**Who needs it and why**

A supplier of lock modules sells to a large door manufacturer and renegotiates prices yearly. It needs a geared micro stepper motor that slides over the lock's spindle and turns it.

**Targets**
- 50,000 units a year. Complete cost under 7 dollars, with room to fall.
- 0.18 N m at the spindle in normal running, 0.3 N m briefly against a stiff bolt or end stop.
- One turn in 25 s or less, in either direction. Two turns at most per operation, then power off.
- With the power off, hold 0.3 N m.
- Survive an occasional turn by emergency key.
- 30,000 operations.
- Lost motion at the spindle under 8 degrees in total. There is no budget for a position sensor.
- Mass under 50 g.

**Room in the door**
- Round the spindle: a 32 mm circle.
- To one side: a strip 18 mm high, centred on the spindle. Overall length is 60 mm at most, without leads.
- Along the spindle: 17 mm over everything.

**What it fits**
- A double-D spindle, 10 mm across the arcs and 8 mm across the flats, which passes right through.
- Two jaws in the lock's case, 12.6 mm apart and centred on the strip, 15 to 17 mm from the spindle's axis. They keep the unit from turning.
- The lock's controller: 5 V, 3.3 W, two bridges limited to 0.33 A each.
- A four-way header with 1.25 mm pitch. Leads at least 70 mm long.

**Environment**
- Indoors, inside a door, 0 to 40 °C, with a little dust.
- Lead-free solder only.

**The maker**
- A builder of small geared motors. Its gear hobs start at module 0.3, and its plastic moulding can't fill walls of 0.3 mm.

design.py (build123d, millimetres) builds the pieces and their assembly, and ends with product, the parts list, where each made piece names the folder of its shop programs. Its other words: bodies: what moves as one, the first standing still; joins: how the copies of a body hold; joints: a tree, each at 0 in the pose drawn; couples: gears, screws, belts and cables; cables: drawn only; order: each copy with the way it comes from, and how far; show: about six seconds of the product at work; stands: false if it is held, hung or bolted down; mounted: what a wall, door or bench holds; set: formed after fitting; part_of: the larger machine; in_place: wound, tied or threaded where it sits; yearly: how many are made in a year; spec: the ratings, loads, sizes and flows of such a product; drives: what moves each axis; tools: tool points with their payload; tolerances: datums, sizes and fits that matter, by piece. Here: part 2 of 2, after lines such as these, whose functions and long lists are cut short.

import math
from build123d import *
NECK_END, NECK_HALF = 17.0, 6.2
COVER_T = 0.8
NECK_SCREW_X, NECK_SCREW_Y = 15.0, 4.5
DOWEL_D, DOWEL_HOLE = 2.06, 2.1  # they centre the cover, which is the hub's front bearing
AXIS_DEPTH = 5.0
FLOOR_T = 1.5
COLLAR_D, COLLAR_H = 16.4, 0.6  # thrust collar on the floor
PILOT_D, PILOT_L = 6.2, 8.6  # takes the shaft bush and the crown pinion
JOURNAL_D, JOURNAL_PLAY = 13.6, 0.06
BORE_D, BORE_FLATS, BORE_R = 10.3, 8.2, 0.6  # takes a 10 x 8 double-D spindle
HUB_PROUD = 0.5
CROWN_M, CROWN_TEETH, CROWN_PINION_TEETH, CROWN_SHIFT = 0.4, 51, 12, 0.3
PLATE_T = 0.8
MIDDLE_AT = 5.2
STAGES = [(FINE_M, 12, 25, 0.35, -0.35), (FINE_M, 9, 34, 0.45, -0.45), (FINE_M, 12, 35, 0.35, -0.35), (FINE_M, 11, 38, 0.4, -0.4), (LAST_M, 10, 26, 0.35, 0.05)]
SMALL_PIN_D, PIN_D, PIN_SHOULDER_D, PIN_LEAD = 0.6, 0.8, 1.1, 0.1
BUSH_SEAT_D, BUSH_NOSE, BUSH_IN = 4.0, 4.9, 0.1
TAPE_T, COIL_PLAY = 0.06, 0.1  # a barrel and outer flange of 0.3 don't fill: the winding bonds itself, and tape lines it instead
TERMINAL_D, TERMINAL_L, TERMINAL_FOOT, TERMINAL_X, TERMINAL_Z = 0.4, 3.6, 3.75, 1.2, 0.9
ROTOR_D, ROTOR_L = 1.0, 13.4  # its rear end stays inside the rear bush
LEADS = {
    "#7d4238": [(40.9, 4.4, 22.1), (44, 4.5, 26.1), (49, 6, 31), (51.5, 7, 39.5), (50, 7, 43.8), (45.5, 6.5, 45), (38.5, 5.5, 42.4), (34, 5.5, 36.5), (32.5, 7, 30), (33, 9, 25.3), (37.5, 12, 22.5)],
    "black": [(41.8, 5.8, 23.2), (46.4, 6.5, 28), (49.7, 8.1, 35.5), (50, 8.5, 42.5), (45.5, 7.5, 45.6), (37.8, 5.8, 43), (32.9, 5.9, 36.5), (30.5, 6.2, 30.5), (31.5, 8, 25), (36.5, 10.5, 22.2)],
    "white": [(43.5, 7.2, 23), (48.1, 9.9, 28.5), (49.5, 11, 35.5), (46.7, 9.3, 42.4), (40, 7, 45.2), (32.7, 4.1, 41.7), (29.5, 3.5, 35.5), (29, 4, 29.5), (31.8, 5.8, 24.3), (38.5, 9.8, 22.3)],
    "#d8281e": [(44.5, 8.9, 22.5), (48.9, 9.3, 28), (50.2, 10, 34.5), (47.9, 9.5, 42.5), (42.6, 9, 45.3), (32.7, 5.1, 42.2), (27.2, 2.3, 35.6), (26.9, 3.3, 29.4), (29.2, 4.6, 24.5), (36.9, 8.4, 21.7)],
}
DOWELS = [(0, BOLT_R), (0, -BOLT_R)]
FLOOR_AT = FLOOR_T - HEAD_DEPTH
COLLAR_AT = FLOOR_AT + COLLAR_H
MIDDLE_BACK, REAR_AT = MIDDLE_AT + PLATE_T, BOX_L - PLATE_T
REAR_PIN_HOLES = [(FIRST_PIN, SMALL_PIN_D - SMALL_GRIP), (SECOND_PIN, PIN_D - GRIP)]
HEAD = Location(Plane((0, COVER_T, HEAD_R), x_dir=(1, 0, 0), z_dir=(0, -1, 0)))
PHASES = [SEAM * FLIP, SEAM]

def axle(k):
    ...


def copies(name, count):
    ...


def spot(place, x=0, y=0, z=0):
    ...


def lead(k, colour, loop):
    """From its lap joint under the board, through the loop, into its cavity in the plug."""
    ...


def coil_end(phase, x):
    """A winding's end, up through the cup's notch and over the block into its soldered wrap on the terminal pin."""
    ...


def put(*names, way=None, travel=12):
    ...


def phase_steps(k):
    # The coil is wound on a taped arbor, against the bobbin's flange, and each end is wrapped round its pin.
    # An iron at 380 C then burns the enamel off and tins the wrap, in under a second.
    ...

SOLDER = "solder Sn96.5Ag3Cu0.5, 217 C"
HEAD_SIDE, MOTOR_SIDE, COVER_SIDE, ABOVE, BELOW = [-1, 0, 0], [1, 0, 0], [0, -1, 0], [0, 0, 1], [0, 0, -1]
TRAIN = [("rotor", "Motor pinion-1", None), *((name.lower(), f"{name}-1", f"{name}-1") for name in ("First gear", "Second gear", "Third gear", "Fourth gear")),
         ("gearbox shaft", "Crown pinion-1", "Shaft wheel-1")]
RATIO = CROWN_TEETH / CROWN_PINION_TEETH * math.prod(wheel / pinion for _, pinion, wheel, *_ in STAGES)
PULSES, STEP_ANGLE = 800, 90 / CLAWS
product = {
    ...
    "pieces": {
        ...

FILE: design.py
        "Lap solder": {"bought": SOLDER, "material": "tin", "finish": "tin", "grams": 0.004},
        "Can tape": {"bought": f"clear polyester insulating tape {TAPE_T}, self-adhesive", "material": "PET", "finish": "clear", "grams": 0.001},
        "Lead glue": {"bought": "UV-curing acrylic adhesive for wire tacking", "material": "acrylic", "finish": "clear", "grams": 0.014},
        "Plug": {"bought": "Molex PicoBlade 51021-0400 plug with four crimp contacts, 1.25 mm pitch, 1 A", "material": "PA6", "finish": "white plastic", "grams": 0.1},
    },
    "bodies": {
        "frame": ["Housing-1"],
        "output hub": ["Output hub-1"],
        "gearbox shaft": ["Gearbox shaft-1", "Shaft wheel-1", "Crown pinion-1"],
        **{body: [copy] for body, copy, _ in TRAIN[1:5]},
        "rotor": ["Rotor shaft-1", "Rotor magnet-1", "Motor pinion-1", *copies("Rotor washer", 2)],  # the washers lie loose on the shaft
    },
    "joins": [
        ["Crown pinion-1", "Gearbox shaft-1", "glue"], ["Shaft wheel-1", "Gearbox shaft-1", "glue"],  # flat and square carry the torque, retaining compound keeps them on
        ["Shaft bush-1", "Front plate-1", "press"],
        *([post, plate, "stake"] for post in copies("Post", 2) for plate in ("Rear plate-1", "Front plate-1")),
        ["First gear pin-1", "Rear plate-1", "press"], ["Second gear pin-1", "Rear plate-1", "press"], *([copy, "Middle plate-1", "press"] for copy in copies("Gear pin", 2)),
        ["Motor pinion-1", "Rotor shaft-1", "press"], ["Rotor magnet-1", "Rotor shaft-1", "glue"],
        ["Rotor bush-1", "Motor flange-1", "press"], ["Rotor bush-2", "End plate-1", "press"],
        # Laser spots on a mandrel that centres the claws on the bush's seat, or on each other, and clocks them by the key; before plating.
        ["Stator cup-1", "Motor flange-1", "weld"], ["End plate-1", "Stator cup-2", "weld"], ["Inner yoke-2", "Inner yoke-1", "weld"],
        # The yokes are the spigot for both cups. Each cup is clamped on its yoke's three lugs and takes a pulsed laser spot of 1 J at each, 120 degrees apart.
        ["Stator cup-1", "Inner yoke-1", "weld"], ["Stator cup-2", "Inner yoke-2", "weld"],
        *([f"Stator coil-{k}", f"{name}-{k}", "glue"] for name in ("Bobbin", "Coil tape") for k in (1, 2)),  # by the wire's bond coat, set with hot air
        *([f"Bobbin-{k // 2 + 1}", f"Terminal pin-{k + 1}", "overmould"] for k in range(4)),
        *([wrap, terminal, "solder"] for wrap, terminal in zip(copies("Coil solder", 4), copies("Terminal pin", 4))),
        *([copy, "Terminal board-1", "solder"] for name in ("Terminal pin", "Pin solder", "Lead solder", "Lap solder") for copy in copies(name, 4)),
        ["Lead glue-1", "Terminal board-1", "glue"], ["Lead glue-1", "Stator cup-2", "glue"], ["Can tape-1", "Stator cup-2", "glue"],
    ],
    "joints": [
        {"name": "output", "type": "hinge", "on": "frame", "moves": "output hub", "at": spot(HEAD), "axis": COVER_SIDE},
        *({"name": body, "type": "hinge", "on": "frame", "moves": body, "at": spot(axle(k), z=MIDDLE_AT), "axis": MOTOR_SIDE} for k, (body, _, _) in enumerate(TRAIN)),
    ],
    # Both journal bores and the crown's mesh are held from the cover's seat and the hub's bore; the gear pins are ground to suit their reamed holes.
    "tolerances": {
        "Housing": {"general": "ISO 2768-mK", "datums": [[NECK_SCREW_X, 0, 0], [JOURNAL_D / 2, 0, FLOOR_AT - FLOOR_T / 2]],
                    "features": [*({"at": [*at, COVER_T / 2], "d": DOWEL_D, "size": "h8", "position": 0.02} for at in DOWELS),
                                 {"at": [0, (JOURNAL_D + COLLAR_D) / 4, COLLAR_AT], "place": 0.02},
                                 {"at": [NECK_END - BUSH_NOSE / 2, 0, -AXIS_DEPTH], "d": PILOT_D, "size": "H8", "position": 0.04}]},
        "First gear pin": {"features": [{"at": [0, 0, PLATE_T], "d": SMALL_PIN_D, "size": [0, 0.004]}]},
        "Rear plate": {"features": [{"at": [*at, PLATE_T / 2], "d": size, "size": "H6"} for at, size in REAR_PIN_HOLES]},
        "Gear pin": {"features": [{"at": [0, 0, PLATE_T], "d": PIN_D, "size": "h5"}]},
        "Second gear pin": {"features": [{"at": [0, 0, REAR_AT], "d": PIN_D, "size": "h5"}]},
        "Rotor shaft": {"features": [{"at": [0, 0, ROTOR_L / 2], "d": ROTOR_D, "size": "h5"}]},
    },
    "couples": [
        {"follows": "gearbox shaft", "drive": "output", "ratio": -CROWN_TEETH / CROWN_PINION_TEETH, "between": ["Crown pinion-1", "Output hub-1"]},
        *({"follows": TRAIN[k][0], "drive": TRAIN[k + 1][0], "ratio": -STAGES[k][2] / STAGES[k][1], "between": [TRAIN[k][1], TRAIN[k + 1][2]]} for k in reversed(range(len(STAGES)))),
    ],
    # Pull-out is 108 mN m at the gearbox shaft at 800 pulses a second; greased, the crown stage passes 80% of it, and half is rated.
    # Torque on the hub turns the unpowered rotor out of its detent at about 1 N m, which the teeth bear; a lock that is also worked by key has its own clutch.
    "drives": [{"joint": "output", "by": ["Stator coil-1", "Rotor magnet-1"], "rated": 0.18, "peak": 0.36, "speed": round(PULSES * STEP_ANGLE / RATIO, 1), "brake": False}],
    "tools": [{"on": "Output hub-1", "at": spot(HEAD, (BORE_D + JOURNAL_D) / 4, 0, COVER_T + HUB_PROUD), "payload_kg": 3}],
    # Supply: 5 V from two current-limited H-bridges in the host, 0.33 A a phase (3.2 V cold, 4.3 V at 105 C), for two turns at most and off at rest; 28 AWG leads and 1 A contacts.
    # Phase A (front coil): red A+, white A-. Phase B (rear coil): brown B+, black B-. Plug, lead, board track, terminal pin, soldered wrap, coil.
    # There is no brake, encoder or sensor: the host counts steps, and stops the axis by cutting the bridges' supply.
    "cables": [*(lead(k, colour, loop) for k, (colour, loop) in enumerate(LEADS.items())), *(coil_end(phase, x) for phase in PHASES for x in (-TERMINAL_X, TERMINAL_X))],
    "order": [
        {"group": "front cup", "steps": [put("Stator cup-1"), put("Motor flange-1", way=HEAD_SIDE, travel=4), put("Rotor bush-1", way=MOTOR_SIDE, travel=8)]},
        {"group": "rear cup", "steps": [put("Stator cup-2"), put("End plate-1", way=MOTOR_SIDE, travel=4), put("Rotor bush-2", way=HEAD_SIDE, travel=8)]},
        phase_steps(1),
        phase_steps(2),
        {"group": "yokes", "steps": [put("Inner yoke-1"), put("Inner yoke-2", way=MOTOR_SIDE, travel=6)]},
        {"group": "rotor", "steps": [put("Rotor shaft-1"), put("Rotor magnet-1", way=MOTOR_SIDE), put("Rotor washer-1", way=HEAD_SIDE), put("Rotor washer-2", way=MOTOR_SIDE)]},
        # The leads are soldered to the loose board
        {"group": "harness", "steps": [put("Terminal board-1"), *(put(joint, way=way, travel=3) for name, way in (("Lap solder", BELOW), ("Lead solder", ABOVE)) for joint in copies(name, 4))]},
        {"group": "gear frame", "steps": [put("Rear plate-1"), put(*copies("Post", 2), way=HEAD_SIDE), put("First gear pin-1", way=HEAD_SIDE)]},
        {"group": "second gear", "steps": [put("Second gear pin-1"), put("Second gear-1", way=MOTOR_SIDE)]},
        {"group": "middle", "steps": [put("Middle plate-1"), put(*copies("Gear pin", 2), way=MOTOR_SIDE)]},
        {"group": "shaft", "steps": [put("Gearbox shaft-1"), put("Shaft wheel-1", way=MOTOR_SIDE)]},
        {"group": "front", "steps": [put("Front plate-1"), put("Shaft bush-1", way=HEAD_SIDE), put("@shaft", way=MOTOR_SIDE), put("Crown pinion-1", way=HEAD_SIDE)]},  # it stops on the flat's shoulder
        {"group": "gearmotor", "steps": [
            put("@yokes"), put("@phase 1", way=HEAD_SIDE), put("@phase 2", way=MOTOR_SIDE), put("@front cup", way=HEAD_SIDE),
            put("@rotor", way=MOTOR_SIDE, travel=18), put("@rear cup", way=MOTOR_SIDE), put("Motor pinion-1", way=HEAD_SIDE),
            put("Can tape-1", way=ABOVE, travel=3), put("@harness", way=ABOVE, travel=5), *(put(joint, way=ABOVE, travel=3) for joint in copies("Pin solder", 4)),
            {"put": ["Lead glue-1"], "in_place": "poured"},
            # The motor screws have 1 mm of thread, and take 0.04 N m. Every gear goes onto a fixed pin, and the second's is pressed home against the motor's flange.
            # All teeth, pins, thrust faces and the shaft bush get lithium grease on a synthetic oil, NLGI 1, as they go in.
            # Once the posts are staked, motor and gearbox are changed as one unit.
            put("@gear frame", way=HEAD_SIDE), put(*copies("Motor screw", 2), way=HEAD_SIDE), put("First gear-1", way=HEAD_SIDE), put("@second gear", way=HEAD_SIDE),
            put("@middle", way=HEAD_SIDE), put("Third gear-1", way=HEAD_SIDE), put("Fourth gear-1", way=HEAD_SIDE),
            put(*copies("Spacer", 2), way=HEAD_SIDE), put("@front", way=HEAD_SIDE)]},
        put("Housing-1"),
        put("@gearmotor", way=MOTOR_SIDE),
        {"put": copies("Gearbox screw", 2), "path": [[-10.5, 0, 0], [0, -12, 0]]},  # with thread lock, to 0.06 N m, driven through the rim slots
        put("Output hub-1", way=COVER_SIDE, travel=20),  # the same grease on the crown teeth, both journals, the collar and the shim
        put("Thrust shim-1", way=COVER_SIDE),
        put("Cover-1", way=COVER_SIDE),
        put(*copies("Cover screw", 4), way=COVER_SIDE),  # with thread lock
        put("Plug-1", way=MOTOR_SIDE),
    ],
    "show": [{"move": {"output": 90}, "seconds": 1.5}, {"move": {"output": 360}, "seconds": 2.5, "steady": True}, {"move": {"output": 0}, "seconds": 2.5}],
    "stands": False,
    "mounted": ["Housing-1"],  # a pocket in the lock's case holds its neck against the torque
    "part_of": "door lock",
    "spec": {"grams": 40, "volts": 5, "watts": 3.3, "loads": [{"joint": "output", "newton_metres": 0.18}]},
}
